**Six-axis robot arm for wet machine cells**

**Who needs it and why**
- We sell automation from a catalogue to small machine shops, test labs and integrators.
- They load machines and move open cups of liquid or parts by hand, often in coolant spray. They want a small six-axis industrial robot arm that survives there.

**What it must do**
- Payload: 5 kg at the tool face, tool included. Reach: 704 mm from the base axis to the wrist centre.
- Travel: base ±150°, shoulder 180° and elbow 220° in all, forearm roll ±170°, wrist bend ±100°, tool roll ±300°.
- Speed: at least 300°/s on the first three axes and 400°/s on the others.
- Repeatability: 0.05 mm.
- It comes with a plain fork for cups of up to 2 kg, with a 75 mm body and a 110 mm rim.
- When power fails it holds its pose, and it still knows that pose when power returns.

**What it must fit**
- Machine bed: four M10 threads on a 162 mm square; two 6 mm pins, one round and one diamond, 6 mm high, at (87, -69) and (-87, 69) mm from the centre (x forward, y left).
- Tool face: ISO 9409-1-31.5-4-M5.
- Our existing control cabinet: 200 V, 500 W on average, with 24 V and 5 V for control.
- 6 bar air, six tool inputs and four valve outputs must reach the forearm, with no lines outside the arm.

**Limits**
- Mass: 32 kg at most, with the fork.
- Base: within 220 × 320 mm, fittings included, mating plugs excluded.
- Protection: IP67.
- Routine service with the arm bolted down.

**Business**
- 4,000 a year.
- Middle of the price range: cost matters, but a leak or a broken cable in the field costs more.

**Design reasoning**

**What a stretched arm asks**

1. **Lengths.** J2 stands 75 mm ahead of J1, the upper arm is 300, the elbow rises 75 and the forearm is 320. Stretched, 75 + 300 + √(75² + 320²) = 704 mm.

2. **Load cases.** The tool face is 80 mm beyond the wrist centre, so 5 kg loads J2 with 5 × 9.81 × 0.709 = 35 N m. The links add an estimated 45, so J2 must hold 80 N m; J3 needs about 35. A 2 kg cup sits 251 mm from the wrist centre. With the fork and the wrist itself that makes about 7 N m on J5, and on J4 when the wrist is bent sideways; J2 feels less than with 5 kg.

**Where six motors and one harness fit**

3. **Forked links, held on both sides.** One side of J2, J3 and J5 is a strain wave reducer with its own crossed roller bearing. The other is a trunnion in a thin ball bearing. A one-sided joint has fewer parts, but the 13 mm harness would then have to pass J2's reducer, whose bore is full of motor shaft. The trunnions of J2 and J3 have a 30 mm bore for it.

4. **J1's motor hangs in the base.** Above the shoulder's deck only about 53 mm is free, and the motor is 100 long. Spur gears (32:62) put it beside the axis and leave the middle to the harness.

5. **J2's motor sits on its axis; J3's does not.** A motor on J3's axis would block the trunnion bore. It lies across the upper arm, 175 mm nearer J2, and drives a 9 mm toothed belt. That also saves J2 1.25 × 9.81 × 0.175 = 2.1 N m.

6. **The wrist motors lie 17 and 20 mm below J4's axis.** The harness then runs straight for 287 mm and twists by 190° / 0.287 m = 660°/m. With the J6 motor on the axis, the straight part could be 185 mm at most: over 1,000°/m, where the cables are ordered for 720.

**What each axis needs and gets**

| Axis | Needed, N m | Rated / peak, N m | Overall ratio | Motor at top speed |
|---|---|---|---|---|
| J1 | acceleration only | 51 / 127 | 96.9 | 5,650 rpm at 350°/s |
| J2 | 80 | 87 / 204 | 100 | 5,830 at 350°/s |
| J3 | 35 | 44 / 96 | 81 | 5,400 at 400°/s |
| J4 | about 7 | 17 / 44 | 75.9 | 5,690 at 450°/s |
| J5 | about 7 | 13 / 30 | 74.8 | 5,610 at 450°/s |
| J6 | 4.9 with 5 kg 100 mm off axis | 6.7 / 20 | 46.2 | 5,540 at 720°/s |

7. **Motors.** They are 400, 400, 300, 100, 80 and 80 W, all limited to 6,000 rpm, which sets the ratios. At full reach J1 turns an estimated 6 kg m², so 127 N m brings it to speed in about 0.3 s.

8. **Holding.** J2's brake gives 1.3 × 100 = 130 N m against 80, and J3's 1.3 × 81 = 105 against 35. J4 to J6 have 14.8 or more against 7. Absolute encoders count on from four cells in the base.

9. **J2's hub screws.** Ten M6 on a 48 mm circle, at about 11 kN each and friction of 0.15, hold 10 × 11,000 × 0.15 × 0.024 = 396 N m against the 204 peak. The ring's ten M5, on 96 mm, hold more.

10. **Stops.** A rib in the shoulder meets a 12 mm pin at ±171.3° of J1. Peak torque puts 127 / 0.0725 = 1.75 kN on it, about 35 mm above its seat: some 360 MPa, which cold-drawn stainless bears. J2's pin meets polyurethane buffers at -61° and 141°. Pins and buffers are changed after a crash.

**Keeping coolant out and grease in**

11. **Covers** sit on closed-cell foam, 1.5 mm thick (2.4 under the cable cover). Steel rings at the screws stop the squeeze at 1.0 (there 1.5), so a fitter cannot crush it. Lip seals, or the reducers' own, close the joints. The lips run on steel, because aluminium would wear under them. A membrane vent lets the arm breathe.

12. **Grease.** The gears of J1 and J4 have closed chambers. J1's is filled by hoses from the rear plate, because its ports are out of reach once the arm is bolted down.

**Harness and tool services**

13. One harness runs from a rear connector to the forearm without plugs at the joints; only J2's motor has short leads of its own. Phases have a 500 V module, because the amplifier's link carries 340 V. At J2 and J3 the harness winds on a guide, and a flat loop takes up the slack. One 3 mm hose feeds the valves in the forearm and a second takes their exhaust back; a 12-pole tool socket sits beside them.

14. **Fork.** Its bay is 86 mm wide: a 75 mm body enters with 5.5 a side, and a 110 mm rim cannot fall through. It is milled from 6061 plate, 20 thick.

**Making**

- *Links, cheeks and J1 gear case:* A356, gravity die-cast, T6, impregnated and milled. Pressure die casting cannot hold the sand cores of the hollow links, and milling from solid wastes most of the block. The process asks for about 4.5 mm walls, 1.2° of draft and 1.5 of stock on machined faces. The right cheeks are separate, so that each link can slide onto its pilot before the fork closes.
- *Large covers and cable guides:* A380, pressure die-cast, mostly used as cast.
- *Flat plates:* laser-cut, as they change without a tool.
- *Tie brackets:* stamped; seven an arm is 28,000 a year.
- *Gaskets:* cut on steel-rule dies.
- *Gears, guide tubes and seal sleeves:* turned, hardened and ground where teeth or lips run.
- *Bought:* motors, reducers, mitre gears, belts, bearings, seals, valves, connectors.

**Assembly and service**

1. Build the J1 drive under its gear case and lower it into the base; add reducer and shoulder.
2. Bolt the J2 drive into the upper arm, slide the arm onto the shoulder and close the fork with its cheek.
3. Do the same with the elbow, then bolt on the empty forearm.
4. Set in the wrist and close its cheek.
5. Thread the harness upward, plugs first; then fit the J3, J5 and J6 motors and belts.
6. Fill with grease, close the covers and zero J1 to J5 on their notches.

Slots of ±1.5 mm tension the belts. Cells are changed through a side lid.

**Check against the brief**

- Payload 5 kg: not shown yet. J2 has 8% to spare, but 45 of its 80 N m are estimated and must be worked out from the links' masses. Reach 704 mm: met.
- Travel: met, with ±170°, 200°, 250°, ±190°, ±120° and ±360°.
- Speed: met by ratio, 350°/s or more on the first three axes and 450 or more on the others.
- Repeatability 0.05 mm: to be tested. J1's gear backlash alone gives 0.05 / 31 / 50 × 704 = 0.023.
- Cups and fork: met. Holding the pose: met. Knowing it after a power cut: met while the cells last; how long must be worked out from the encoders' standby current.
- Bed: met, four holes on a 162 mm square and two for the pins. Tool face: met, four M5 on 31.5 mm. 200 V supply, air and signals: met. 500 W average: to be tested.
- Mass: met, 27.6 kg with the fork.
- Base: met, about 193 × 276 mm.
- IP67: to be tested. Some covers press on the foam with an edge only 2.2 mm wide, and the cable cover has no screw round J3. How far they bow there must be worked out first; too little squeeze asks for stiffer rims.
- Service when bolted down: met for cells, belts and grease, except that the sealed reducers, all but J2's, have no grease port: their maker must say how long the filling lasts. Changing the harness that way is still to be tried.
- 4,000 a year: the processes suit it. Price: not costed.

**Trade-offs and open points**

- The harness is a wearing part. Its loops at J2 and J3 bend close to the cables' limit, so they must be laid as drawn. J1 twists 324 mm of it, only half of that on the axis. If only that half twists, it sees 170° / 0.162 m = 1,050°/m against 720: J1 then needs 236 mm of free twist, or other cables. The harness also needs a life test.
- J2's reducer runs at 5,830 rpm, where 5,600 is usual for its size, and is ordered for that. If its maker doesn't confirm it, J2 drops to 336°/s, still above the 300 asked. J5's rated 13 N m comes close to the 14 that its reducer allows on average, at a shorter life.
- J4, J5 and J6 have no hard stop; only the controller guards them. Past 207° J4 would twist the harness beyond 720°/m, so it must get a stop before release.
- Heavy spots in the castings may hold voids, so the first ones are X-rayed. J1's stop needs a crash test, and before it a sum of whether the bending pin can take ½ × 6 × 6.1² = 112 J.

design.py (build123d, millimetres) builds the pieces and their assembly, and ends with product, the parts list, where each made piece names the folder of its shop programs. Its other words: bodies: what moves as one, the first standing still; joins: how the copies of a body hold; joints: a tree, each at 0 in the pose drawn; stops: copies that meet at the end of a range; couples: gears, screws, belts and cables; order: each copy with the way it comes from, and how far; show: about six seconds of the product at work; stands: false if it is held, hung or bolted down; mounted: what a wall, door or bench holds; yearly: how many are made in a year; spec: the ratings, loads, sizes and flows of such a product; drives: what moves each axis; tools: tool points with their payload; harnesses: wires and cables with their ends, holds and runs, cut to length; tolerances: datums, sizes and fits that matter, by piece. Part 1 of 4:

FILE: design.py
"""Six-axis industrial robot arm, 5 kg payload, 704 mm reach, sealed version, with a fork tool.

Each link is built in its own frame: x forward, y to the robot's left, z up, with all axes at zero."""
from contextlib import contextmanager
from functools import cache
from itertools import count, repeat
from math import acos, asin, atan2, cos, degrees, hypot, pi, radians, sin, sqrt, tan
from typing import NamedTuple

from build123d import *


X, Y, Z = Vector(1, 0, 0), Vector(0, 1, 0), Vector(0, 0, 1)
SIDES = (1, -1)

# ---------------------------------------------------------------- axes
J2_AHEAD, J2_HEIGHT, UPPER_ARM, ELBOW_RISE, FOREARM, FLANGE_REACH = 75, 330, 300, 75, 320, 80
POSE = {"J1": -116.5, "J2": -12.5, "J3": 19.5, "J4": 9.5, "J5": -44.5, "J6": -16.5}
RANGE = {"J1": (-170, 170), "J2": (-60, 140), "J3": (-70, 180), "J4": (-190, 190), "J5": (-120, 120), "J6": (-360, 360)}

# ---------------------------------------------------------------- outer shapes
# An outline is a list of circles (u, v, radius), anticlockwise, joined by their tangents; a negative radius is a hollow.
DRAFT, COVER_DRAFT, BLEND = 1.2, 2.5, 3
WALL, COVER_WALL, STOCK = 4.5, 2.2, 1.5  # walls and machining stock
PLATE, LEAD_IN = 2, 0.5
FRONT_PLATE = 1.5  # the forearm turns over the heads of its screws
GASKET, GASKET_FREE = 1, 1.5  # closed-cell foam, squeezed by a third
CABLE_RIM_STOCK, CABLE_GASKET_FREE = 0.5, 2.4  # the cable cover has no screw round J3, so its rim is faced and its thicker foam is squeezed by 0.9
GASKET_RING = {3: (3.2, 4.5), 4: (4.2, 6)}  # each cover screw clamps through a steel ring in the gasket, which sets the squeeze

FOOT, FOOT_UNDER, FOOT_TOP, FOOT_PAD, FOOT_BOLTS = 190, 5, 14, 33, 162
ANCHOR, ANCHOR_WASHER = 30, 2  # the anchor bolts' length
FOOT_PINS, FOOT_PIN_D = [(s * 87, s * 69) for s in SIDES], 6  # two pins in the machine bed, a round and a diamond one, locate the robot
FEET = [(a * FOOT_BOLTS / 2, b * FOOT_BOLTS / 2) for a in SIDES for b in SIDES]
DRUM_R, DRUM_DRAFT, BASE_TOP = 89, 2, 152
BOX_REAR, BOX_TOP = -144, 130
BOX_PLAN = [(-40, 68, 6), (BOX_REAR + 2, 54, 4), (BOX_REAR + 2, -54, 4), (-40, -68, 6)]
PAD_AT, PAD_HALF, PAD_R, PAD_TOP, KNOB_AT = (-95, 50), 9, 6, 134, (-100, 27)
HATCH_HALF, HATCH_FACE, HATCH_TOP, HATCH_MIDDLE = 33, 93, 92, 59

SKIRT_R, SKIRT_BOTTOM, SKIRT_TOP_R, SKIRT_LEDGE, SHOULDER_FLOOR, RIDGE_TOP = 90, BASE_TOP + 1, 79, 181.5, 252, 259
SHOULDER_SIDE = [(59, 186, 5), (J2_AHEAD, J2_HEIGHT, 62), (-62, 238, 5), (-62, 196, 5), (-50, 186, 5)]
SHOULDER_CHEEK = [*SHOULDER_SIDE[:2], (47, 343, 45), *SHOULDER_SIDE[2:]]
SHOULDER_GAP = [(-120, SHOULDER_FLOOR + 5, 5), (45, SHOULDER_FLOOR + 2, 2), (48, RIDGE_TOP - 1, -1), (51, RIDGE_TOP - 1, -1), (93, 212, 5), (170, 212, 5), (170, 420, 5), (-120, 420, 5)]
SHOULDER_LEFT, SHOULDER_INNER, SHOULDER_SPLIT, SHOULDER_RIM, SHOULDER_RIGHT = 115, 77, -76, -100, -114
CAP_D, CAP_CIRCLE, CAP_TURN = 92, 77, 8
SHOULDER_PLUG, CHEEK_PLUG = Plane((J2_AHEAD, 90, 388.8), X, Z), Plane((45, -88, 384.5), X, Z)
SHOULDER_COVER_SCREWS = [(84, 383.5), (129, 334), (92, 254), (56.5, 189), (-49, 190), (-59, 231), (-8.5, 325), (32, 378)]

BARREL_R, BARREL_LEFT, BARREL_RIGHT, ARM_TOP_R = 62, 76, -75, 52.5
ARM_SIDE = [(57.5, 5, 4), (0, UPPER_ARM, ARM_TOP_R), (-57.5, 5, 4)]
ARM_CHEEK = [(54.4, 103, 4), (0, UPPER_ARM, ARM_TOP_R), (-55.1, 80, 4), (-25, 133, 60), (0, 116, 40)]
ARM_RELIEF = [(-90, -80, 5), (90, -80, 5), (90, 108, 5), (0, 116, -40), (-25, 133, -60), (-90, 74.5, 5)]
CABLE_CHEEK = [*ARM_CHEEK[:2], (-55, 85, 4), (-20.5, 136, 60), ARM_CHEEK[-1]]  # the right side clears the shoulder cheek as far as -66 degrees
CABLE_RELIEF = [*ARM_RELIEF[:4], (-20.5, 136, -60), (-90, 81.5, 5)]
ARM_GAP = [(-80, 159, 5), (40, 160, -20), (80, 175, 5), (80, 380, 5), (-80, 380, 5)]
NECK_LEFT, NECK_RIGHT = 56, -68
SCOOP_TIP, SCOOP_R, SCOOP_SLOPE = (58, 118), 80, 12  # the hollow in the arm's front, in which the folded forearm turns
NECK_PLAN = [(36, -58, 10.5), (55, -40, 10), (55, 46, 10.5), (-50, 41, 15.5), (-52, -55, 13.5)]
ARM_BOSS, ARM_INNER, ARM_RIM, ARM_LEFT, BELT_COVER_CROWN = 56, 60.5, 86, 108, 290
ARM_SPLIT, ARM_PLATE, ARM_RIGHT, CABLE_COVER_CROWN = -80, -85, -110, 140
BELT_COVER_SCREWS = [(0, 345), (45, 300), (48, 198), (50.5, 106), (12, 86), (-51.5, 84), (-48, 198), (-45, 300)]
CABLE_COVER_SCREWS = [(49, 168), (50.5, 108.5), (-50, 88), (-49.5, 151)]
CABLE_COVER_BOSSES = [(s * 46.5, 268) for s in SIDES]  # two more screws come through the cheek from its inner face

ELBOW_HALF, ELBOW_FRONT, ELBOW_RIGHT, ELBOW_R, ELBOW_REAR, ELBOW_CROWN = 55, 74, -73, 52, -89, 157
ELBOW_SIDE = [(0, 0, ELBOW_R), (57, 20, -7), (ELBOW_FRONT - 1, 31, 3), (ELBOW_FRONT - 1, 121, 3), (20, 116, 8), (-92, 60, 4), (-92, -4, 4), (-58, -18, 18)]
SEAM = Plane(origin=(-25, 0, 62), x_dir=(1, 0, 1), z_dir=(-1, 0, 1))
SEAM_RIM = [(84, -50, 5), (84, 50, 5), (-73, 50, 5), (10, 0, 101), (-73, -50, 5)]
ELBOW_COVER_SCREWS = [(u, s * 49.5) for u in (82, 1, -71) for s in SIDES]
BELLY_SLOPE = 17
BELLY = Plane(Rot(0, 180 + BELLY_SLOPE, 0) * Pos(27, 0, ELBOW_R - 1.5))
STOP_BOLT, STOP_NOTCH = (53, 36), (51.5, 262)
ELBOW_PLUGS, ELBOW_COVER_NOTCH = [Plane((53, s * 46, 123), X, Z) for s in SIDES], (-88, 0)

FORE_REAR, FORE_TIP_R, FORE_INNER, FORE_RIM, FORE_HALF, FORE_TOP = 79, 38.5, 34, 47, 51.5, 46.5
FORE_SIDE = [(FORE_REAR + 4, -43, 5), (190, 752, 800), (FOREARM, 0, FORE_TIP_R), (190, -752, 800), (FORE_REAR + 4, 43, 5)]
FORE_GAP = [(228, -62, 5), (380, -62, 5), (380, 62, 5), (228, 62, 5), (258, 0, -12)]
FORE_COVER_SCREWS = [(352.5, 0), *[(x, s * z) for x, z in ((85.5, 42), (195, 42), (258, 39), (298, 35), (336, 28.5)) for s in SIDES]]
FORE_OPEN_HOLES = FORE_COVER_SCREWS[5:9]  # these are drilled through into the fork
TOOL_SOCKET_AT, VALVE_AT, VALVE_PAD, VALVE_ROOF = 198, (142, 12), (-39, 28), 6
AIR_PORTS, VALVE_SCREWS = [*[(a * 18, b * 6) for a in SIDES for b in SIDES], (-32, 0)], [(2, -6), (-4, 6)]

WRIST_R, WRIST_LEFT, WRIST_RIGHT, NOSE_R, NOSE_FACE = 37, 17, -29.5, 33, 52
TOOL_D, TOOL_CIRCLE, SPACER, STEM_FLANGE, STEM_D, STEM_LENGTH, STEM_PLATE, STEM_SQUARE = 56, 45, 11, 10, 25, 85, 9, 42
FORK_THICK, FORK_RISE, FORK_NECK, FORK_KNEE, FORK_HALF, FORK_LENGTH, FORK_TIP, FORK_BAY_R, FORK_BAY, FORK_SCREWS = 20, 12, 19, 49, 58, 108, 53, 43, 75, 28


# ---------------------------------------------------------------- drives: all sizes from here to the helpers
class Bolts(NamedTuple):
    count: int
    size: int
    circle: float
    turn: float = 0.5  # the first one stands at this share of a division

    def spots(self):
        return [polar(self.circle / 2, 360 * (k + self.turn) / self.count) for k in range(self.count)]


class Reducer(NamedTuple):
    """A strain wave unit along z. Its ring sits on z = 0 with the pilot below; its hub ends at length."""
    d: float
    flange: float
    body_d: float
    body: float
    hub_d: float
    length: float
    pilot_d: float
    pilot: float
    ring_bolts: Bolts
    hub_bolts: Bolts
    shaft_d: float
    bore: float
    shaft_end: float
    wheel_seat: float = 0  # the length of the input shaft's end that takes a wheel
    snout: tuple = ()  # steps (diameter, depth) of the housing below the pilot
    boss: tuple = ()  # diameter and height of the input bearing's housing on the hub


class Motor(NamedTuple):
    """An AC servo along z. Its flange sits on z = 0, the shaft points up, the sockets look along x."""
    square: float
    length: float
    pilot_d: float
    bolts: Bolts
    shaft_d: float
    shaft: float


class Tooth(NamedTuple):
    """A pulley's groove to ISO 13050, type H: two root arcs, each offset from the middle, flanks that lean, and round tips."""
    depth: float
    offset: float
    root_r: float
    lean: float
    tip_r: float


class Pulley(NamedTuple):
    pitch: float
    teeth: int
    d: float
    width: float
    rim: float
    tooth: Tooth
    bore: float
    belt_width: float
    belt_back: float

    def steps(self):
        return [(self.d + 2 * self.belt_back + 1, 0, self.rim), (self.d, self.rim, self.width)]


class Tube(NamedTuple):
    """A guide tube. Its tip is lead smaller a side than the track of its seal."""
    d: float
    bore: float
    length: float
    lead: float
    flange_d: float
    bolts: Bolts


def polar(r, angle):
    return r * cos(radians(angle)), r * sin(radians(angle))


REDUCER = {
    "J1": Reducer(110, 27, 110, 27, 85, 38, 70, 5, Bolts(12, 4, 102), Bolts(16, 4, 77), 38, 29, -18),
    "J2": Reducer(107, 10, 86, 34, 63, 37, 67, 2, Bolts(10, 5, 96), Bolts(10, 6, 48), 26, 14, -6),
    "J3": Reducer(90, 14, 90, 14, 70, 21, 70, 12, Bolts(12, 3, 84), Bolts(16, 3, 62), 14, 0, 61, 23),
    "J4": Reducer(80, 14, 80, 14, 60, 33, 50, 4, Bolts(8, 4, 73), Bolts(16, 3, 54), 25, 19, -25, 16),
    "J5": Reducer(72, 10, 72, 10, 52, 16, 48, 5.5, Bolts(8, 3, 64), Bolts(8, 3, 44), 8, 0, 29, 6, boss=(19, 6.5)),
    "J6": Reducer(66, 19, 66, 19, 52, 16, 40, 4, Bolts(8, 3, 59), Bolts(8, 3, 46.5), 8, 0, -44, 13, snout=((37, 9.5), (22, 30))),
}
MOTOR = {
    400: Motor(60, 100, 50, Bolts(4, 4, 70), 14, 24),
    300: Motor(60, 92, 50, Bolts(4, 4, 70), 14, 24),
    100: Motor(40, 86, 30, Bolts(4, 4, 46), 8, 21),
    80: Motor(40, 77, 30, Bolts(2, 3, 46, 0.25), 8, 9),
}
MOTOR_FLANGE, BRAKE, ENCODER, END_THREAD, REAR_SOCKET = 5, 19, 15, {14: (5, 14), 8: (3, 8.5)}, {"brake": 22.5, "encoder": 10}
KEY, KEY_TOP, KEYWAY_TOP, FLAT = {14: 5, 8: 2}, {14: 9, 8: 4.8}, {14: 9.3, 8: 5}, 0.5  # DIN 6885 keys, by the shaft; the small gears sit on flats
MODULE, BACKLASH, J1_TEETH, J4_TEETH, MITRE_TEETH, MITRE_BACK = 1, 0.025, (32, 62), (27, 41), 20, 20  # a spur pair has twice that backlash: 0.023 at full reach
J1_CENTRES, J4_CENTRES = MODULE * sum(J1_TEETH) / 2, MODULE * sum(J4_TEETH) / 2
J1_WHEEL_BOLTS = Bolts(6, 3, 33.5)
PULLEY_5M = Pulley(5, 24, 37.1, 13, 1.5, Tooth(2.01, 0.32, 1.27, 6, 0.51), 14, 9, 1.7)  # HTD 5M
PULLEY_3M = Pulley(3, 24, 22.2, 8.8, 1, Tooth(1.18, 0.11, 0.89, 9, 0.23), 8, 6, 1.2)  # HTD 3M
MOTOR_PULLEY_3M = PULLEY_3M._replace(teeth=26, d=24.1, tooth=Tooth(1.22, 0.03, 0.93, 8, 0.19))
PULLEY_HUB, PULLEY_5M_OUT = 8, 13  # a 5M pulley's set screw sits in a hub beside the belt
PULLEY_3M_OUT, END_RECESS, END_WASHER = 3, 2.5, (3.7, 11, 0.8)  # a screw in the shaft's end draws a 3M pulley against a shoulder
J3_CENTRES, J5_CENTRES, J6_CENTRES = 175, 105, 165
J5_DROP, J6_DROP = 17, 20  # the wrist motors lie below J4's axis, sockets up, and leave it to the harness
J5_AT, J6_AT = (FOREARM - sqrt(centres ** 2 - drop ** 2) for centres, drop in ((J5_CENTRES, J5_DROP), (J6_CENTRES, J6_DROP)))
TOOL_BOLTS, TOOL_PILOT, TOOL_RECESS, TOOL_PIN = Bolts(4, 5, 31.5), 40, 20, 5  # ISO 9409-1-31.5-4-M5

SEAT = {  # where each reducer's ring sits, in the frame of the link that it is screwed to
    "J1": Plane((0, 0, BASE_TOP), X, Z),
    "J2": Plane((0, 61, 0), X, Y),
    "J3": Plane((0, 37, 0), X, Y),
    "J4": Plane((48, 0, ELBOW_RISE), Y, X),
    "J5": Plane((0, WRIST_LEFT, 0), X, Y),
    "J6": Plane((NOSE_FACE, 0, 0), Y, X),
}
HUB = {  # where its hub ends, in the frame of the other link
    "J1": SEAT["J1"].offset(REDUCER["J1"].length),
    "J2": Plane((J2_AHEAD, SEAT["J2"].origin.Y + REDUCER["J2"].length, J2_HEIGHT), X, Y),
    "J3": Plane((0, SEAT["J3"].origin.Y + REDUCER["J3"].length, UPPER_ARM), X, Y),
    "J4": Plane((SEAT["J4"].origin.X + REDUCER["J4"].length, 0, 0), Y, X),
    "J5": Plane((FOREARM, WRIST_LEFT + REDUCER["J5"].length, 0), X, Y),
    "J6": Plane((NOSE_FACE + REDUCER["J6"].length - FLANGE_REACH, 0, 0), Z, X),
}
HUB_WALL = {"J1": 7, "J2": 7, "J3": 6, "J4": 6, "J5": 4, "J6": 3.5}
J2_FLANGE, J2_SPIGOT, J2_SPIGOT_D, J2_WEB, J3_WEB, J4_BACK, ARM_FLOOR, FORE_FLOOR, FORE_BOSS = 6, 6, 86, 10, 8, 14, 64, 37, -30.5
MOTOR_SEAT = {
    "J1": Plane((J1_CENTRES, 0, 114), -Y, Z),
    "J2": Plane((0, SEAT["J2"].origin.Y - J2_FLANGE - J2_SPIGOT, 0), Z, Y),
    "J3": Plane((0, ARM_FLOOR, UPPER_ARM - J3_CENTRES), -Z, Y),
    "J4": Plane((10, 0, ELBOW_RISE - J4_CENTRES), -Y, X),
    "J5": Plane((J5_AT, FORE_FLOOR, -J5_DROP), Z, Y),
    "J6": Plane((J6_AT, -FORE_FLOOR, -J6_DROP), Z, -Y),
}
MOTOR_ON = {"J1": ("base", 400), "J2": ("upper arm", 400), "J3": ("upper arm", 300), "J4": ("elbow", 100), "J5": ("forearm", 80), "J6": ("forearm", 80)}
J3_PLATE, J3_PLATE_SCREWS, WRIST_PLATE, REAR_SLOT_DROP, SLOT = 4, [(20, 41), (-22, 41), (-8, -41)], 3, 7.5, 3
WRIST_PLATE_SCREWS = {joint: [(-REAR_SLOT_DROP, rear * 28), (0, -rear * 28)] for joint, rear in (("J5", -1), ("J6", 1))}  # the front one stands between the belt's strands
DECK, DECK_PAD, DECK_D, DECK_SCREWS = 7, 1, 168, [polar(76, s * a) for a in (42, 95, 145) for s in SIDES]  # the deck stands on six milled pads
BONDED_SEAL = (5.2, 10, 1)
CORD, GLAND, GLAND_WIDTH, GLAND_AT, DECK_O_RING, J2_O_RING, PORT_O_RING = 2, 1.5, 2.7, 1.8, 164, 82, 6  # O-rings, squeezed by a quarter
BOTTOM_D, BOTTOM_SEAT, BOTTOM_BOLTS = 186, 6.5, Bolts(4, 4, 175, 0.2)
PANEL, PANEL_PLATE = Plane((BOX_REAR, 0, 67.5), -Y, -X), 3
PANEL_FACE = GASKET + PANEL_PLATE
PANEL_HALF, PANEL_SCREWS, AIR_INLETS = (57, 61), [(a * 51, b * 55) for a in SIDES for b in SIDES], [(-22, 29), (22, 29)]
INLET_AT, INLET_CUT, INLET_FLANGE, INLET_SCREWS = -14, (86, 35), 5, [(a * 51.5, b * 16) for a in SIDES for b in SIDES]  # heavy-duty size 16B; the flange with its flat seal
INLET_SLOT, INLET_TERMINAL = 14.7, 36  # its frame has four slots for modules, and an earth terminal at each end
INLET_MODULES = {"signal": -1.5 * INLET_SLOT, "brakes": -0.5 * INLET_SLOT, "power": INLET_SLOT}  # the power module takes two slots
VENT_AT, GREASE_UNIONS = (0, -45), [(s * 33, -43) for s in SIDES]
LID = Plane((0, HATCH_FACE, HATCH_MIDDLE), -X, Y)
LID_HALF, LID_SCREWS, CELLS = 30, [(a * 24.5, b * 24.5) for a in SIDES for b in SIDES], [(a * 7.8, b * 7.8) for a in SIDES for b in SIDES]
CASE_FLANGE, CASE_SINK, CASE_SCREWS = 3.5, 1.8, [polar(s * 25, 45) for s in SIDES]
FLOOR = Plane((0, 0, SHOULDER_FLOOR - 2.5), X, Z)
FLOOR_HALF, FLOOR_SCREWS, FLOOR_OPENING, EYE_PLUGS = (46, 46), [(a * 36, b * 39) for a in SIDES for b in SIDES], 85, [(-38, s * 56.5) for s in SIDES]
CAP = Plane((J2_AHEAD, SHOULDER_LEFT, J2_HEIGHT), X, Y)
CAP_BOLTS, CAP_OPENING = Bolts(4, 4, CAP_CIRCLE, CAP_TURN / 90), 62
SHOULDER_CHEEK_SCREWS, SHOULDER_DOWEL = [(-44, 201), (-46, 223), (47, 235), (49, 204)], (-49, 212)
ARM_CHEEK_SCREWS, ARM_DOWEL = [(-39, 101), (-39, 135), (39, 122), (38, 153)], (42, 138)
FORE_CHEEK_SCREWS, FORE_DOWEL = [(102, 31), (102, -31), (222, 31), (240, -27)], (120, 32)
FRONT = Plane((ELBOW_FRONT, 0, ELBOW_RISE), Y, X)
FRONT_SCREWS, BELLY_SCREWS = [(s * u, v) for u, v in ((47, 30), (36, -38)) for s in SIDES], [(a * 14, b * 18) for a in SIDES for b in SIDES]
BOARD = Plane((-59, 0, 134), Y, -Z)
BOARD_SIZE, BOARD_THICK, BOARD_SCREWS = (54, 30), 1.6, [(-22.5, 0), (22.5, 0)]
TRUNNION_D, TRUNNION, TRUNNION_BORE, SUPPORT_D, SUPPORT, SUPPORT_SEAL = 50, 15, 30, 65, 7, 7  # bearing 6810
J1_SEAL, J4_SEAL, WRIST_SEAL, J1_SEAL_AT = (110, 125, 12), (60, 82, 7), 4, 163
J2_SEAL, J2_SEAL_SEAT, J2_CUP_D, BARREL_BORE = (90, 110, 7), 8.5, 104, 109  # this seal runs on a ring that closes the barrel over the reducer's screws
WRIST_TRUNNION_D, WRIST_TRUNNION_END, WRIST_SUPPORT_D, WRIST_SUPPORT, CROSS_SEAT = 30, -39, 37, 4, -21  # bearing 6706; two 698 inside
SLEEVE_WALL, SLEEVE_BOND, SLEEVE_SLIP = 2, 0.02, 0.03  # a hardened sleeve is bonded on each trunnion, so it keeps its size; it carries the seal's lip, and floats in the bearing
CROSS_BEARING, CROSS_SEAL, CROSS_COLLAR, SHIM = 6, (12, 19, 3), 3.4, 1
CROSS_STACK = 2 * CROSS_BEARING + CROSS_COLLAR - CROSS_SEAT  # where the outer bearing ends
TUBE = {"J1": Tube(26, 21, 86, 1.25, 40, Bolts(3, 3, 33)), "J4": Tube(18, 14.5, 80, 1, 30, Bolts(3, 3, 24, 0.25))}
TUBE_FLANGE, TUBE_SEAT, TUBE_PLAY, SEAL_LEAD = 3.5, 4, 0.015, 15  # a tube's flange is centred in the link that turns, and screwed to it
TUBE_SEAL, CHAMBER = {"J1": (26, 32, 4), "J4": (18, 24, 4)}, 26  # these close the floors of the spur gears' grease chambers, from outside
TUBE_MOUTH = {"J1": Plane((0, 0, MOTOR_SEAT["J1"].origin.Z), X, -Z), "J4": Plane((MOTOR_SEAT["J4"].origin.X, 0, ELBOW_RISE), Y, -X)}
GREASE_PORTS = {"J1": [Plane((*spot, MOTOR_SEAT["J1"].origin.Z), X, -Z) for spot in (polar(28, 225), polar(39, 130))],  # inlet and outlet
                "J2": [HUB["J2"].offset(HUB_WALL["J2"]), SHOULDER_PLUG],
                "J4": [Plane((J4_BACK, s * 17, ELBOW_RISE + 9), Y, -X) for s in SIDES]}
GREASE_LEVEL, OVERFLOW = 138.5, 3  # J1's outlet starts from a groove above the teeth
STOP_PIN, STOP_PIN_LENGTH, STOP_DEPTH = 12, {"J1": 80, "J2": 40}, {"J1": 38, "J2": 30.5}
# A rib in the shoulder's skirt meets J1's pin from both sides. The pin bears the drive's peak torque; in a crash it bends along its well, and is changed.
J1_STOP_R, J1_STOP_TURN, J1_WELL, J1_WELL_SWEEP, J1_RIB = 72.5, -120, 20, 10.5, 10
# J2's pin runs in a track of the shoulder cheek, between two buffers. When one is crushed by a third at most, arm and shoulder meet and take the rest.
J2_STOP_R, J2_TRACK, J2_OVERRUN, BUFFER_D, BUFFER = 46.5, 11, 1, 14, 10
STOP = {"J1": Plane((*polar(J1_STOP_R, J1_STOP_TURN), BASE_TOP - J1_WELL), X, Z), "J2": Plane((0, BARREL_RIGHT, -J2_STOP_R), X, -Y)}
TRACK_ENDS = [270 - end + s * (J2_OVERRUN + 2 * degrees(asin((STOP_PIN + BUFFER_D) / 4 / J2_STOP_R))) for end, s in zip(RANGE["J2"][::-1], (-1, 1))]
TICK_R, TICK = 1.7, 4  # zero marks
TIE_REACH, TIE_HEIGHT, LONG_TIE_HEIGHT, TIE_WIDTH, TIE_SHEET, TIE_EYE = 15, 16, 48, 9, 1.5, 7.5  # the eye is measured from the tongue's tip
TIES = {  # the screw of each tie bracket; its tongue stands TIE_REACH along x
    "base": Plane((-70, -22, FOOT_TOP), Y, Z),
    "J1": Plane((-17, SHOULDER_SPLIT - 6, 246.5), -Z, -Y),
    "shoulder": Plane((3, SHOULDER_SPLIT - 6, 197), (1, 0, 4), -Y),
    "leads": Plane((-35, ARM_PLATE, 113), X, -Y),
    "arm": Plane((-5, ARM_PLATE, 172), X, -Y),
    "J4 rear": Plane((-4, -24, ELBOW_RISE - 2), Y, -X),
    "J4 front": Plane((239, FORE_FLOOR, 28.5), -Z, Y),
}
SUNK_TIES = ("J1", "leads", "J4 front")  # these lie the other way up, and their tongues reach into a window
LONG_TIES = ("J4 rear", "J4 front")  # between these two the harness lies straight along J4's axis, and takes its twist
# A guide on the trunnions of J2 and J3 winds the harness on and off like a drum. The harness is tied beside the gap, which looks along x, and goes in through it.
GUIDE_R, GUIDE_FLARE, GUIDE_HEIGHT, GUIDE_WALL, GUIDE_GAP, GUIDE_TIE, GUIDE_SCREWS = 25.5, 8, 14, 2, 50, 66, [polar(18.5, s * 105) for s in SIDES]
GUIDES = {joint: Plane(Plane((0, root - TRUNNION, 0), X, -Y).location * Rot(0, 0, turn)) for joint, root, turn in (("J2", BARREL_RIGHT, 0), ("J3", ELBOW_RIGHT, 113))}
SHOULDER_DECK = HUB["J1"].origin.Z + HUB_WALL["J1"]
EARTH = {  # on bare, milled faces; the wire leaves along x
    "base": Plane((-28, 10, MOTOR_SEAT["J1"].origin.Z), -X, -Z),
    "shoulder": Plane((26, 0, SHOULDER_DECK), -Y, Z),
    "upper arm": Plane((-24, ARM_PLATE, 156), (1, 0, -2), -Y),
    "elbow": Plane((MOTOR_SEAT["J4"].origin.X, -27.5, 56), -Z, -X),
    "forearm": Plane((191.5, FORE_FLOOR, 28), -Z, Y),
}
EARTH_RING, EARTH_WASHER = 0.8, 0.5
PITCH = {3: 0.5, 4: 0.7, 5: 0.8, 6: 1, 8: 1.25, 10: 1.5, 16: 1.5}
CLEARANCE = {3: 3.4, 4: 4.5, 5: 5.5, 6: 6.6, 10: 11}
DOWEL_D, DOWEL, DOWEL_PRESS, DOWEL_SLIP, DOWEL_SLOT = 5, 10, -0.02, 0.03, 0.08


# ---------------------------------------------------------------- modelling helpers
def side(y):
    """The plane across the arm at y; its u is x and its v is z."""
    return Plane.XZ.offset(-y)


def level(z):
    return Plane.XY.offset(z)


def corners(circles, inset=0.0, least=1.0):
    """Start, middle and end of each arc of an outline that is drawn inset further in."""
    normals = []
    for (u0, v0, r0), (u1, v1, r1) in zip(circles, circles[1:] + circles[:1]):
        normals.append(atan2(v1 - v0, u1 - u0) - acos((r0 - r1) / hypot(u1 - u0, v1 - v0)))
    arcs = []
    for (u, v, r), a, b in zip(circles, normals[-1:] + normals, normals):
        sweep_angle = (b - a) % (2 * pi) if r > 0 else -((a - b) % (2 * pi))
        radius = max(r - inset, min(least, r)) if r > 0 else min(r - inset, max(-least, r))
        middle = a + sweep_angle / 2
        shift = (r - inset - radius) / cos(sweep_angle / 2) if radius != r - inset else 0
        u, v = u + shift * cos(middle), v + shift * sin(middle)
        arcs.append([(u + radius * cos(t), v + radius * sin(t)) for t in (a, middle, a + sweep_angle)])
    return arcs


def outline(circles, plane=Plane.XY, inset=0.0, least=1.0):
    if len(circles) == 1:
        u, v, r = circles[0]
        return plane * Wire.make_circle(r - inset, Plane((u, v, 0)))
    arcs, edges = corners(circles, inset, least), []
    for arc, following in zip(arcs, arcs[1:] + arcs[:1]):
        edges += [Edge.make_three_point_arc(*arc), Edge.make_line(arc[2], following[0])]
    return plane * Wire(edges)


def prism(circles, start, end, inset=0.0, draft=0.0, parting=0.0, on=side, least=1.0):
    """An outline drawn out from start to end; with draft it narrows to both sides of the parting."""
    stations = [start, parting, end] if draft and min(start, end) < parting < max(start, end) else [start, end]
    wires = [outline(circles, on(s), inset + abs(s - parting) * tan(radians(draft)), least) for s in stations]
    if draft:
        return Solid.make_loft(wires, ruled=True)
    return Solid.extrude(Face(wires[0]), on(end).origin - on(start).origin)


def oblong(u0, u1, v0, v1, r):
    return [(u1 - r, v0 + r, r), (u1 - r, v1 - r, r), (u0 + r, v1 - r, r), (u0 + r, v0 + r, r)]


def rod(at, way, d, length):
    return Solid.make_cylinder(d / 2, length, Plane(origin=at, z_dir=way))


def block(x0, x1, y0, y1, z0, z1):
    return Solid.make_box(x1 - x0, y1 - y0, z1 - z0, Plane((x0, y0, z0)))


def turned(profile, place=Plane.XY):
    """A profile of (radius, height) revolved about the z of place."""
    section = Face(Wire.make_polygon([place.from_local_coords((r, 0, z)) for r, z in profile]))
    return Solid.revolve(section, 360, Axis(place.origin, place.z_dir))


def track(place, radius, start, end, mouth, floor, depth):
    """A curved slot with round ends, about the z of place; mouth and floor are its half widths."""
    first = Plane(Location(place) * Rot(0, 0, start))
    section = Face(Wire.make_polygon([first.from_local_coords((radius + half, 0, z)) for half, z in ((-mouth, 0), (mouth, 0), (floor, depth), (-floor, depth))]))
    ends = [Solid.make_cone(mouth, floor, depth, Plane(Location(place) * Rot(0, 0, angle) * Pos(radius, 0) * Rot(0, 0, turn)), 180) for angle, turn in ((start, 180), (end, 0))]
    return Solid.revolve(section, end - start, Axis(place.origin, place.z_dir)) + ends


def rounded(solid, radius, *ways):
    """The solid with the edges of its end faces, the furthest along each way, rounded."""
    ends = [max(solid.faces(), key=lambda face: face.center().dot(way)) for way in ways]
    return solid.fillet(radius, [edge for face in ends for edge in face.edges()])


def blend(part, radius, chosen):
    """Rounds those sharp edges of the part in work whose middle is chosen."""
    sides = {}
    for face in part.faces():
        for edge in face.edges():
            if chosen(edge @ 0.5):
                sides.setdefault(edge, []).append(face.normal_at(edge @ 0.5))
    add(part.solids()[0].fillet(radius, [edge for edge, ways in sides.items() if ways[0].get_angle(ways[-1]) > 10]), mode=Mode.REPLACE)


def cut(*tools):
    add(list(tools), mode=Mode.SUBTRACT)


def keep(tool):
    add(tool, mode=Mode.INTERSECT)


# ---------------------------------------------------------------- machined features; the z of each plane points out of the metal
class Drilling(NamedTuple):
    """A hole that is drilled, and then tapped or reamed if its kind says so."""
    plane: Plane
    kind: str
    d: float
    depth: float
    through: bool = False

    def drill(self):
        """Diameter and full depth of the drill."""
        d = {"drill": self.d, "tap": self.d - PITCH.get(self.d, 0), "ream": self.d - 0.2}[self.kind]
        return round(d + 0.01, 1), self.depth + (0 if self.through else {"drill": 0, "tap": 2 * PITCH.get(self.d, 0), "ream": 1}[self.kind])

    def solid(self):
        d, depth = self.drill()
        floor = [(self.d / 2, -self.depth), *([(d / 2, -self.depth), (d / 2, -depth)] if depth > self.depth else [])]
        return turned([(0, 1), (self.d / 2, 1), *floor, (0, -depth - (0 if self.through else d / 2 / tan(radians(70))))], self.plane)


class Bore(NamedTuple):
    """A round pocket below its plane. A fit is bored and has a lead-in; a spigot stays standing in its middle, up to the plane."""
    plane: Plane
    d: float
    depth: float
    fit: bool = False
    spigot: float = 0
    through: bool = False

    def solid(self):
        r, s = self.d / 2, self.spigot / 2
        outer = [(r + LEAD_IN, 0), (r, -LEAD_IN)] if self.fit else [(r, 0)]
        inner = [(s, -LEAD_IN), (s - LEAD_IN, 0)] if s else [(0, 0)]
        return turned([*outer, (r, -self.depth), (s, -self.depth), *inner], self.plane)


class Pocket(NamedTuple):
    """All metal above the plane within the outline, for an end mill of the given diameter, or a face mill if that is 0."""
    plane: Plane
    circles: list
    height: float
    cutter: float = 0

    def solid(self):
        return prism(self.circles, 0, self.height, on=self.plane.offset)


class Groove(NamedTuple):
    """A groove below its plane, with a floor of d: in a bore, or round a spigot of the given diameter."""
    plane: Plane
    d: float
    width: float
    spigot: float = 0

    def solid(self):
        floor, mouth = self.d / 2, self.spigot / 2
        return turned([(mouth, 0), (floor, 0), (floor, -self.width), (mouth, -self.width)], self.plane)


def at(plane, u=0.0, v=0.0, w=0.0):
    return Plane(plane.from_local_coords((u, v, w)), plane.x_dir, plane.z_dir)


def flip(plane):
    return Plane(plane.origin, plane.x_dir, -plane.z_dir)


def left(y, x=0.0, z=0.0):
    return Plane((x, y, z), X, Y)


def right(y, x=0.0, z=0.0):
    return Plane((x, y, z), X, -Y)


def pattern(plane, spots, w=0.0):
    return [at(plane, u, v, w) for u, v in (spots.spots() if isinstance(spots, Bolts) else spots)]


def tapped(planes, size, depth, through=False):
    return [Drilling(plane, "tap", size, depth, through) for plane in planes]


def drilled(planes, size, depth):
    return [Drilling(plane, "drill", CLEARANCE[size], depth, True) for plane in planes]


def reamed(planes, depth, through=False, play=DOWEL_PRESS):
    return [Drilling(plane, "ream", DOWEL_D + play, depth, through) for plane in planes]


def dowel_slot(y, dowel, axis, depth):
    """A cheek is centred by its bearing on the trunnion before its screws are tightened. The link's dowel only clocks it, in a slot that points at the axis."""
    floor = Plane((dowel[0], y - depth - 0.5, dowel[1]), (axis[0] - dowel[0], 0, axis[1] - dowel[1]), Y)
    return Pocket(floor, [(s * 0.75, 0, (DOWEL_D + DOWEL_SLOT) / 2) for s in SIDES], depth + 0.5, 4)


def facing(plane, u0, u1, v0, v1, height=STOCK):
    return Pocket(plane, oblong(u0, u1, v0, v1, 1), height)


def tick(plane, radius, angle, length=TICK):
    """A zero mark: a notch in the rim at that radius, which lines up with one in the next link when the axis stands at 0."""
    return Pocket(plane.offset(-length), [(*polar(radius + TICK_R + out, angle), TICK_R) for out in (-1, 3)], length, 3)


def centred(half_u, half_v, r):
    return oblong(-half_u, half_u, -half_v, half_v, r)


def bosses(features, d=12):
    """The metal that is cast round blind holes."""
    blind = [f for f in features if isinstance(f, Drilling) and not f.through]
    return [turned([(0, 4), (r, 4), (r, -f.depth - 3), (r - 2, -f.depth - 5), (0, -f.depth - 5)], f.plane) for f in blind for r in [max(d / 2, f.d)]]


def ring_seat(joint, engaged):
    bolts = REDUCER[joint].ring_bolts
    return tapped(pattern(SEAT[joint], bolts), bolts.size, engaged + 1.5)


def hub_seat(joint, pilot):
    """The recess that centres a reducer's hub, and the holes for its screws."""
    unit, face = REDUCER[joint], flip(HUB[joint])
    return [Bore(face.offset(pilot), unit.hub_d, pilot, True), *drilled(pattern(face, unit.hub_bolts), unit.hub_bolts.size, HUB_WALL[joint])]


def tube_seat(joint):
    """It is bored in the same set-up as the hub's recess."""
    tube, floor, wall = TUBE[joint], HUB[joint].offset(TUBE_SEAT), HUB_WALL[joint] + STOCK - TUBE_SEAT
    return [Bore(flip(HUB[joint]), tube.flange_d, TUBE_SEAT, True), Bore(flip(floor), tube.bore + 2, wall, through=True), *drilled(map(flip, pattern(floor, tube.bolts)), tube.bolts.size, wall)]


def chamber(joint):
    """The spur wheel's room under a reducer, with the seat of the guide tube's seal outside its floor."""
    (_, d, width), mouth = TUBE_SEAL[joint], TUBE_MOUTH[joint]
    floor = (SEAT[joint].origin - mouth.origin).length - CHAMBER
    return [Bore(SEAT[joint], REDUCER[joint].pilot_d, CHAMBER, True), Bore(mouth, d, width + LEAD_IN, True),
            Bore(mouth.offset(-width - LEAD_IN), d - 3, floor + STOCK - width - LEAD_IN, through=True)]


def motor_pilot(joint, depth):
    """The bore for a motor's pilot, with the recess for an O-ring at its mouth."""
    face, d = flip(MOTOR_SEAT[joint]), MOTOR[MOTOR_ON[joint][1]].pilot_d
    return [Bore(face, d + 2.5 * CORD, GLAND), Bore(face, d, depth, True)]


def stop_hole(joint):
    return Drilling(STOP[joint], "ream", STOP_PIN + DOWEL_PRESS, STOP_DEPTH[joint])


def sleeve_seat(d):
    return d - 2 * SLEEVE_WALL - SLEEVE_BOND


def trunnion(y, d, joint):
    end = right(y - TRUNNION)
    return [facing(end, -28, 28, -28, 28), Bore(end, d, TRUNNION, spigot=sleeve_seat(TRUNNION_D)), Bore(end, TRUNNION_BORE, TRUNNION + 6, True, through=True),
            *tapped(pattern(GUIDES[joint], GUIDE_SCREWS), 3, 7.5)]


def support_seat(plane):
    depth = SUPPORT_SEAL + SUPPORT
    return [Bore(plane, SUPPORT_D, depth, True), Bore(plane.offset(-depth), SUPPORT_D - 5, 2, through=True)]


def machined(skin, room, features):
    with BuildPart() as casting:
        add(skin)
        if room:
            cut(room)
        for kind in (Pocket, Bore, Groove, Drilling):
            if tools := [feature.solid() for feature in features if isinstance(feature, kind)]:
                cut(*tools)
    return casting.part


# ---------------------------------------------------------------- base
def drum_radius(z):
    return DRUM_R + (BASE_TOP - z) * tan(radians(DRUM_DRAFT))


def box_pad(hand, r):
    """One of the two faced pads on the rear box."""
    return [(PAD_AT[0] + s * PAD_HALF, hand * PAD_AT[1], r) for s in SIDES]


@cache
def base_skin():
    foot_r, top = drum_radius(FOOT_TOP + 2), BASE_TOP + STOCK
    with BuildPart() as skin:
        add(prism(centred(FOOT / 2, FOOT / 2, 2), -STOCK, FOOT_TOP, draft=DRAFT, parting=FOOT_UNDER, on=level))
        for a, b in ((FOOT, FOOT / 2 - FOOT_PAD), (FOOT / 2 - FOOT_PAD, FOOT)):
            cut(prism(centred(a, b, 2), -STOCK, FOOT_UNDER, draft=5, parting=-STOCK, on=level))
        add(turned([(0, FOOT_TOP), (foot_r + 0.9, FOOT_TOP), (foot_r, FOOT_TOP + 2), (drum_radius(top), top), (0, top)]))
        add(rounded(prism(BOX_PLAN, FOOT_UNDER, BOX_TOP, -2, DRAFT, FOOT_UNDER, level), 2, Z))
        add(rounded(prism(oblong(-HATCH_HALF, HATCH_HALF, 60, HATCH_FACE + 3, 4), FOOT_UNDER, HATCH_TOP, 0, DRAFT, FOOT_UNDER, level, 3), 2, Z))
        fillet([e for e in skin.edges() for p in [e @ 0.5] if abs(hypot(p.X, p.Y) - drum_radius(p.Z)) < 0.05 and 20 < p.Z < 140 and p.X < -45], BLEND)
        for s in SIDES:
            add(prism(box_pad(s, PAD_R), BOX_TOP, PAD_TOP + 1, 0, 3, BOX_TOP, level))
            add(rounded(prism([(KNOB_AT[0], s * KNOB_AT[1], 5)], BOX_TOP, PAD_TOP + 1, 0, 3, BOX_TOP, level), 1, Z))
    return skin.part

@cache
def base_features():
    under = flip(level(0))
    return [
        facing(under, -96, 96, -96, 96), Bore(under, BOTTOM_D + 1, BOTTOM_SEAT), *tapped(pattern(under, BOTTOM_BOLTS, -BOTTOM_SEAT), 4, 9),
        *drilled(pattern(under, FEET), 10, FOOT_TOP), tick(level(BASE_TOP), DRUM_R, 90),
        facing(level(BASE_TOP), -90, 90, -90, 90), Bore(level(BASE_TOP), DECK_D, DECK, True), *tapped(pattern(level(BASE_TOP - DECK), DECK_SCREWS), 5, 13.5),
        facing(PANEL, -64, 64, -64, 64, 4.5), *tapped(pattern(PANEL, PANEL_SCREWS), 4, 9),
        Pocket(LID, oblong(-42, 42, -33, 42, 8.5), 3.5, 16), Pocket(LID.offset(-CASE_FLANGE), centred(23, 23, 9), CASE_FLANGE, 16),
        *tapped(pattern(LID, LID_SCREWS), 4, 9), *tapped(pattern(LID, CASE_SCREWS, -CASE_FLANGE), 3, 7.5),
    ]


@cache
def base_room():
    ledge = DECK_D / 2 - 1.5
    with BuildPart() as room:
        add(turned([(0, -STOCK), (85, -STOCK), (85, FOOT_TOP - 3), (drum_radius(16) - WALL, 16), (drum_radius(136) - WALL, 136), (ledge, 141), (ledge, BASE_TOP + STOCK), (0, BASE_TOP + STOCK)]))
        with BuildPart():
            add(prism(BOX_PLAN, FOOT_UNDER + WALL, BOX_TOP - WALL, WALL - 2, DRAFT, FOOT_UNDER, level, 3))
            keep(block(BOX_REAR + WALL, 0, -90, 90, 0, BASE_TOP))
        add(prism(centred(47, 51, 10), -8, 6, on=PANEL.offset))
        add(prism(oblong(-28, 28, -37, 28, 4), -25, -6, on=LID.offset))
        cut(*bosses([f for f in base_features() if isinstance(f, Drilling) and f.d == 4], 13), *bosses([f for f in base_features() if isinstance(f, Drilling) and f.d == 3], 9))
        add(rod(LID.offset(5).origin, -Y, 42.5, 25))
        cut(*[prism([(u, v, 6.8), (1.2 * u, 1.2 * v, 9)], BASE_TOP - 26, BASE_TOP - DECK + STOCK, on=level) for u, v in DECK_SCREWS])
        lug = TIES["base"].origin
        cut(prism([(lug.X, lug.Y + 10, 8), (lug.X - 15, lug.Y + 10, 8), (lug.X - 15, lug.Y, 8), (lug.X, lug.Y, 8)], FOOT_UNDER, FOOT_TOP, on=level))
    return room.part


def base_cuts():
    pads = [*[Pocket(level(PAD_TOP), box_pad(s, PAD_R + 0.8), 1, 10) for s in SIDES], *tapped([at(level(PAD_TOP), PAD_AT[0], s * PAD_AT[1]) for s in SIDES], 4, 4.5)]
    pins = [Drilling(plane, "ream", FOOT_PIN_D, 8) for plane in pattern(flip(level(0)), FOOT_PINS)]
    return [*base_features(), *pads, *pins, *tapped([flip(TIES["base"].offset(BOTTOM_SEAT - FOOT_TOP))], 4, FOOT_TOP - BOTTOM_SEAT, True)]


def make_base():
    return machined(base_skin(), base_room(), base_cuts())


STOP_BOSS = Plane(STOP["J1"].offset(-STOP_DEPTH["J1"] - 6).origin, polar(1, J1_STOP_TURN), -Z)


def round_stop(sweep_angle, r):
    """An outline along the rib's way, to both sides of J1's stop pin."""
    return [(*polar(J1_STOP_R, J1_STOP_TURN + k * sweep_angle), r) for k in (-1, 0, 1)]


@cache
def gear_case_skin():
    under, face = BASE_TOP - DECK + DECK_PAD, MOTOR_SEAT["J1"].origin.Z - STOCK
    with BuildPart() as skin:
        add(prism([(0, 0, DECK_D / 2 + STOCK)], under, BASE_TOP + STOCK, draft=3, parting=BASE_TOP + STOCK, on=level))
        for circles, low in (([(0, 0, 57)], 138), ([(0, 0, 42)], face), (oblong(15, 77.5, -30, 30, 5), face), *[([(p.origin.X, p.origin.Y, 5), (0.95 * p.origin.X, 0.95 * p.origin.Y, 5)], BOARD.origin.Z) for p in pattern(BOARD, BOARD_SCREWS)]):
            add(prism(circles, low, under, draft=DRAFT, parting=under, on=level))
        add([prism([(u, v, 7.2)], under - DECK_PAD - STOCK, under, draft=3, parting=under, on=level) for u, v in DECK_SCREWS])
        pin, outlet = STOP["J1"].origin, GREASE_PORTS["J1"][1].origin
        for circles, low in ((round_stop(J1_WELL_SWEEP, 9.5), face + 6), (round_stop(3, 9.3), STOP_BOSS.origin.Z - STOCK),
                             ([(pin.X, pin.Y, 8), (pin.X / 2, pin.Y / 2, 8)], face + 3), ([(outlet.X, outlet.Y, 7.5)], face)):
            add(prism(circles, low, under, draft=DRAFT, parting=under, on=level))
        cut(rounded(prism(round_stop(J1_WELL_SWEEP, 5.2), pin.Z + STOCK, BASE_TOP + STOCK, 0, 3, BASE_TOP + STOCK, level), 2, -Z))
        cut(rounded(prism([(0, 0, REDUCER["J1"].pilot_d / 2 - 1)], BASE_TOP - CHAMBER + STOCK, BASE_TOP + STOCK, 0, 3, BASE_TOP + STOCK, level), 4, -Z))
    return skin.part


def gear_case_cuts():
    top, motor, (inlet, outlet) = level(BASE_TOP), flip(MOTOR_SEAT["J1"]), GREASE_PORTS["J1"]
    floor = BASE_TOP - CHAMBER - motor.origin.Z
    return [
        Bore(STOP_BOSS.offset(STOCK), 32, STOCK), Bore(TUBE_MOUTH["J1"].offset(STOCK), 96, STOCK), Pocket(motor, centred(34, 34, 9), STOCK, 16),
        *motor_pilot("J1", 3.5), Bore(motor.offset(-3.5), 38, 21.5), *tapped(pattern(motor, MOTOR[400].bolts), 4, 8.5),
        *tapped(pattern(BOARD, BOARD_SCREWS), 3, 8), *tapped([EARTH["base"]], 4, 8),
        *tapped([inlet], 6, floor + 2 * STOCK, True), *tapped([outlet], 6, 8), Drilling(outlet, "drill", 5, GREASE_LEVEL + OVERFLOW - outlet.origin.Z),
        Groove(level(GREASE_LEVEL + OVERFLOW), REDUCER["J1"].pilot_d + 7, OVERFLOW),
        *[Bore(flip(plane), 17, STOCK) for plane in pattern(top, DECK_SCREWS, -DECK - STOCK)],
        facing(top, -86, 86, -86, 86), Bore(top, DECK_D + 40, DECK + 0.5, spigot=DECK_D - 0.2), *chamber("J1"),
        Pocket(top.offset(-J1_WELL), round_stop(J1_WELL_SWEEP, STOP_PIN / 2 + 0.5), J1_WELL, 10), stop_hole("J1"), *ring_seat("J1", 8), *drilled(pattern(top, DECK_SCREWS), 5, DECK),
        Groove(top.offset(-GLAND_AT), DECK_D - 2 * GLAND, GLAND_WIDTH, DECK_D),
    ]


def make_j1_gear_case():
    return machined(gear_case_skin(), None, gear_case_cuts())


# ---------------------------------------------------------------- shoulder
SHOULDER_WINDOW = oblong(-33, 35, 202, 241, 10)


@cache
def shoulder_skin():
    knee, top, gap = SKIRT_BOTTOM + 7, 234, prism(SHOULDER_GAP, -100, SHOULDER_INNER)
    with BuildPart() as skirt:
        add(turned([(0, SKIRT_BOTTOM - STOCK), (SKIRT_R, SKIRT_BOTTOM - STOCK), (SKIRT_R, knee), (SKIRT_TOP_R, top), (SKIRT_TOP_R - 3, top + 4), (56, SHOULDER_FLOOR - 1), (0, SHOULDER_FLOOR - 1)]))
        blend(skirt, 2 * BLEND, lambda p: abs(p.Z - top - 2) < 3)
        cut(prism(oblong(-100, 100, SKIRT_LEDGE + STOCK, 260, 1), -100, SHOULDER_SPLIT - STOCK, 0, -2, SHOULDER_SPLIT - STOCK), gap)
    with BuildPart() as skin:
        add(rounded(prism(SHOULDER_SIDE, SHOULDER_SPLIT - STOCK, SHOULDER_LEFT, draft=DRAFT, least=5), 4, Y))
        cut(gap)
        blend(skin, BLEND, lambda p: SHOULDER_SPLIT < p.Y < SHOULDER_INNER + 1 and p.Z > 210)
        add(skirt.part)
        blend(skin, BLEND, lambda p: SKIRT_LEDGE < p.Z < RIDGE_TOP - 9 and p.Y > SHOULDER_SPLIT - 1 and skirt.part.distance_to(p) < 0.01)
    return skin.part


@cache
def shoulder_cuts():
    under, split = flip(level(SKIRT_BOTTOM)), right(SHOULDER_SPLIT)
    inner, cup = right(SHOULDER_INNER, J2_AHEAD, J2_HEIGHT), HUB["J2"].origin.Y - 2 - SHOULDER_INNER
    return [
        facing(under, -91, 91, -91, 91), Bore(flip(level(J1_SEAL_AT - 1)), J1_SEAL[1], J1_SEAL[2] + 1, True), *hub_seat("J1", 3),
        *tube_seat("J1"), tick(under, SKIRT_R, -90), tick(inner, BARREL_R - 1.6, 0, 2 * TICK), Bore(SHOULDER_PLUG.offset(1.5), 12, 1.5), *tapped(GREASE_PORTS["J2"], 6, 7.5, True),
        Pocket(FLOOR, centred(FLOOR_HALF[0] + 0.5, FLOOR_HALF[1] + 0.5, 8.5), 5, 16), Bore(FLOOR, FLOOR_OPENING, WALL, through=True), Bore(level(SHOULDER_DECK + STOCK), FLOOR_OPENING, STOCK),
        *tapped(pattern(FLOOR, FLOOR_SCREWS), 4, 9), *tapped([flip(EARTH["shoulder"].offset(-HUB_WALL["J1"]))], 4, HUB_WALL["J1"] + STOCK, True),
        *[Bore(plane, 22, 1) for plane in pattern(level(SHOULDER_FLOOR), EYE_PLUGS)], *tapped(pattern(level(SHOULDER_FLOOR - 1), EYE_PLUGS), 8, 16),  # for eyebolts DIN 580 M8
        Pocket(split, oblong(-85, 100, SKIRT_LEDGE, 275, 9), 13, 16), *tapped(pattern(split, SHOULDER_CHEEK_SCREWS), 5, 11.5), *reamed([at(split, *SHOULDER_DOWEL)], 6),
        Bore(inner, J2_SEAL[1], J2_SEAL_SEAT, True), Bore(inner.offset(-J2_SEAL_SEAT), J2_CUP_D, cup - J2_SEAL_SEAT), *hub_seat("J2", 2),
        Bore(CAP, CAP_OPENING, SHOULDER_LEFT - HUB["J2"].origin.Y - HUB_WALL["J2"]), *tapped(pattern(CAP, CAP_BOLTS), 4, 9),
    ]


@cache
def shoulder_room():
    deck = SHOULDER_DECK + STOCK
    with BuildPart() as room:
        add(prism(SHOULDER_SIDE, SHOULDER_SPLIT + 5, SHOULDER_LEFT - WALL, WALL, DRAFT, least=3))
        with BuildPart():
            add(turned([(0, 182), (82, 182), (SKIRT_TOP_R - WALL, 232), (54, 246), (0, 246)]))
            keep(block(-100, 100, SHOULDER_SPLIT + 5, 100, 0, 300))
        cut(prism([SHOULDER_GAP[0], (55, SHOULDER_FLOOR - 7, -7), *SHOULDER_GAP[4:]], -100, SHOULDER_INNER + WALL, -WALL))
        cut(block(-52, 52, -55, 55, FLOOR.origin.Z - WALL, 270))
        cut(turned([(0, 0), (59, 0), (59, 40), (0, 40)], left(SHOULDER_INNER, J2_AHEAD, J2_HEIGHT)))
        cut(turned([(0, 180), (66, 180), (58, 191.5), (49, 191.5), (46, deck), (0, deck)]))
        cut(*bosses(shoulder_cuts(), 13))
        add([rod((0, 0, 225), Z, FLOOR_OPENING - 2 * STOCK, SHOULDER_FLOOR - 225), rod((0, 0, 180), Z, TUBE["J1"].bore - 1, 30)])
        add(prism(SHOULDER_WINDOW, SHOULDER_SPLIT - STOCK, SHOULDER_SPLIT + 8))
        add(turned([(0, SKIRT_BOTTOM - STOCK), (85, SKIRT_BOTTOM - STOCK), (85, 160), (83, 175.5), (81, 177.5), (67.5, 177.5), (65.5, 175.5), (65.5, J1_SEAL_AT - 1), (61.2, J1_SEAL_AT - 1), (61.2, 180), (56, 187), (41, 187), (39, 188.5), (0, 188.5)]))
        cut(block(64.5, 86, -J1_RIB / 2, J1_RIB / 2, J1_SEAL_AT - 3, 179).rotate(Axis.Z, J1_STOP_TURN + 180))
    return room.part


def make_shoulder():
    return machined(shoulder_skin(), shoulder_room(), shoulder_cuts())


def tray(circles, floor, rim, inset, screws, boss_r):
    """The hollow of an open casting between its floor and its rim, with the metal for the cover's screws left standing."""
    with BuildPart() as hollow:
        add(prism(circles, floor, rim, inset, 2, rim, least=3))
        cut(*[prism([(u, v, boss_r)], floor, rim, 0, -2, rim) for u, v in screws])
    return hollow.part


@cache
def shoulder_cheek_skin():
    floor, face = TIES["shoulder"].origin.Y, SHOULDER_SPLIT + STOCK
    with BuildPart() as skin:
        add(prism(SHOULDER_CHEEK, SHOULDER_RIM - STOCK, face, draft=DRAFT, least=5))
        cut(tray(SHOULDER_CHEEK, floor, SHOULDER_RIM - STOCK, WALL + 1.5, SHOULDER_COVER_SCREWS, 5.5))
        add(prism([(J2_AHEAD, J2_HEIGHT, 38)], floor - 9.5, floor, 0, 3, floor))
        add(track(right(floor, J2_AHEAD, J2_HEIGHT), J2_STOP_R, *TRACK_ENDS, 12.5, 12, J2_TRACK - 3.5))
        add([prism(wedge, floor + 3.5 - J2_TRACK, floor, 0, 3, floor) for wedge in ([(108.5, 282, 4), (113, 290, 4)], [(129, 327, 4)], [(61, 383, 4)])])  # between track and rim
        add(prism([(36, 375, 6), (51, 379, 6)], CHEEK_PLUG.origin.Y - 9, floor, 0, 3, floor))
        cut(track(right(face, J2_AHEAD, J2_HEIGHT), J2_STOP_R, *TRACK_ENDS, BUFFER_D / 2 + 0.7, BUFFER_D / 2 + 0.1, J2_TRACK + STOCK))
        cut(prism([(J2_AHEAD, J2_HEIGHT, 28.5)], floor - 9.5, face, 0, 3, floor - 9.5), prism(SHOULDER_WINDOW, floor, face, 0, 3, floor))
    return skin.part


def shoulder_cheek_cuts():
    rim, floor = right(SHOULDER_RIM), SHOULDER_SPLIT - TIES["shoulder"].origin.Y
    return [
        facing(rim, -68, 138, 180, 393), *tapped(pattern(rim, SHOULDER_COVER_SCREWS), 4, 9.5), *tapped([TIES["J1"], TIES["shoulder"]], 4, floor + STOCK, True),
        Bore(CHEEK_PLUG.offset(3), 14, 3), *tapped([CHEEK_PLUG], 4, 6.2),
        facing(left(SHOULDER_SPLIT), -68, 138, -393, -180), *support_seat(left(SHOULDER_SPLIT, J2_AHEAD, J2_HEIGHT)),
        *drilled([left(SHOULDER_SPLIT, *p) for p in SHOULDER_CHEEK_SCREWS], 5, floor), dowel_slot(SHOULDER_SPLIT, SHOULDER_DOWEL, (J2_AHEAD, J2_HEIGHT), floor),
    ]


def make_shoulder_cheek():
    return machined(shoulder_cheek_skin(), None, shoulder_cheek_cuts())


# ---------------------------------------------------------------- upper arm
ARM_WINDOW, BARREL_MOUTH_R = oblong(-29, 29, 94, 148, 10), BARREL_BORE / 2 - STOCK
J3_MOTOR_OPENING = oblong(-33, 33, -31, 31, 5)  # the motor slides in it to both ends of its slots
J3_PLATE_OUTLINE = [(25, -25, 6), (22, 41, 7), (-25, 41, 7), (-26, -26, 6), (-10, -41, 7), (-4, -41, 7)]


def arm_hollows(inset):
    """What is taken from the arm's plain body: the reliefs beside the neck and the fork's gap, grown by inset."""
    with BuildPart() as neck:
        add([prism(relief, s * 10, s * 100, -inset, -DRAFT) for relief, s in zip((ARM_RELIEF, CABLE_RELIEF), SIDES)])
        with BuildPart(mode=Mode.SUBTRACT):
            add(prism(NECK_PLAN, -100, 140, inset, on=level))
    return [neck.part, rounded(prism(ARM_GAP, -100, ARM_INNER + inset, -inset), 4, Y)]


def arm_scoop(inset=0.0):
    (x, z), (across, along) = SCOOP_TIP, polar(1, 90 + SCOOP_SLOPE)
    return Solid.make_cylinder(SCOOP_R + inset, 90, Plane((x + SCOOP_R * along, 0, z - SCOOP_R * across), Y, (across, 0, along)).offset(-10))


@cache
def arm_skin():
    neck = prism(NECK_PLAN, 0, 140, on=level)
    with BuildPart() as skin:
        add(prism(ARM_SIDE, ARM_SPLIT - STOCK, ARM_RIM + STOCK, draft=DRAFT))
        cut(*arm_hollows(0))
        blend(skin, BLEND, lambda p: 70 < p.Z < 102 and neck.distance_to(p) < 0.01)
        blend(skin, BLEND - 0.5, lambda p: 20 < p.Z < 104 and ARM_SPLIT < p.Y < ARM_RIM and abs(p.X) > 54)
        add(prism([(0, 0, BARREL_R)], BARREL_RIGHT - STOCK, BARREL_LEFT + STOCK, draft=DRAFT))
        blend(skin, BLEND - 0.5, lambda p: 10 < p.Z < BARREL_R + 2 and NECK_RIGHT - 2 < p.Y < NECK_LEFT + 2)
        add(prism([(0, 0, TRUNNION_D / 2 + 1)], BARREL_RIGHT - TRUNNION - STOCK, BARREL_RIGHT, 0, 2, BARREL_RIGHT))
        add(rod((0, ARM_BOSS - STOCK, UPPER_ARM), Y, 2 * ARM_TOP_R - 4, 8))
        fillet([e for e in skin.edges() if 150 < e.center().Z < 185 and abs(e.center().X) > 50 and e.bounding_box().size.Y > 30], BLEND)
        cut(arm_scoop())
    return skin.part


@cache
def arm_cuts():
    rim, mouth, split, boss = left(ARM_RIM), left(BARREL_LEFT), right(ARM_SPLIT), right(ARM_BOSS, 0, UPPER_ARM)
    seat = SEAT["J2"].offset(-J2_FLANGE)
    return [
        facing(rim, -62, 62, -354, -72), *tapped([left(ARM_RIM, *p) for p in BELT_COVER_SCREWS], 4, 9.5),
        Bore(mouth.offset(STOCK), 128, STOCK), Bore(mouth, BARREL_BORE, BARREL_LEFT - seat.origin.Y, True), Bore(seat, J2_SPIGOT_D, J2_WEB, True, through=True),
        *tapped(pattern(seat, REDUCER["J2"].ring_bolts), 5, J2_WEB, True),
        Bore(left(ARM_FLOOR + 1, 0, UPPER_ARM), 70, 1), Pocket(MOTOR_SEAT["J3"], [(u, v, r + 1.5) for u, v, r in J3_PLATE_OUTLINE], 1, 12),
        *tapped(pattern(MOTOR_SEAT["J3"], J3_PLATE_SCREWS), 4, 9.5),
        *trunnion(BARREL_RIGHT, 128, "J2"), stop_hole("J2"), tick(mouth, BARREL_R - 1.6, 0), tick(boss, ARM_TOP_R - 2, 180),
        Pocket(split, oblong(-70, 70, 66, 190, 9), STOCK, 16),
        *tapped(pattern(split, ARM_CHEEK_SCREWS), 5, 12.5), *reamed([at(split, *ARM_DOWEL)], 6), *tapped(pattern(split, CABLE_COVER_SCREWS), 4, 9.5),
        *drilled([EARTH["upper arm"].offset(ARM_PLATE - ARM_SPLIT)], 4, 5),
        Bore(boss.offset(STOCK), 106, STOCK), *hub_seat("J3", 2), Bore(flip(HUB["J3"]), 24, HUB_WALL["J3"], through=True),
        *[Pocket(right(ARM_INNER + 5.5), [(s * STOP_NOTCH[0], STOP_NOTCH[1], 6.5), (s * 64, 280, 6.5)], 5.5, 12) for s in SIDES],
    ]
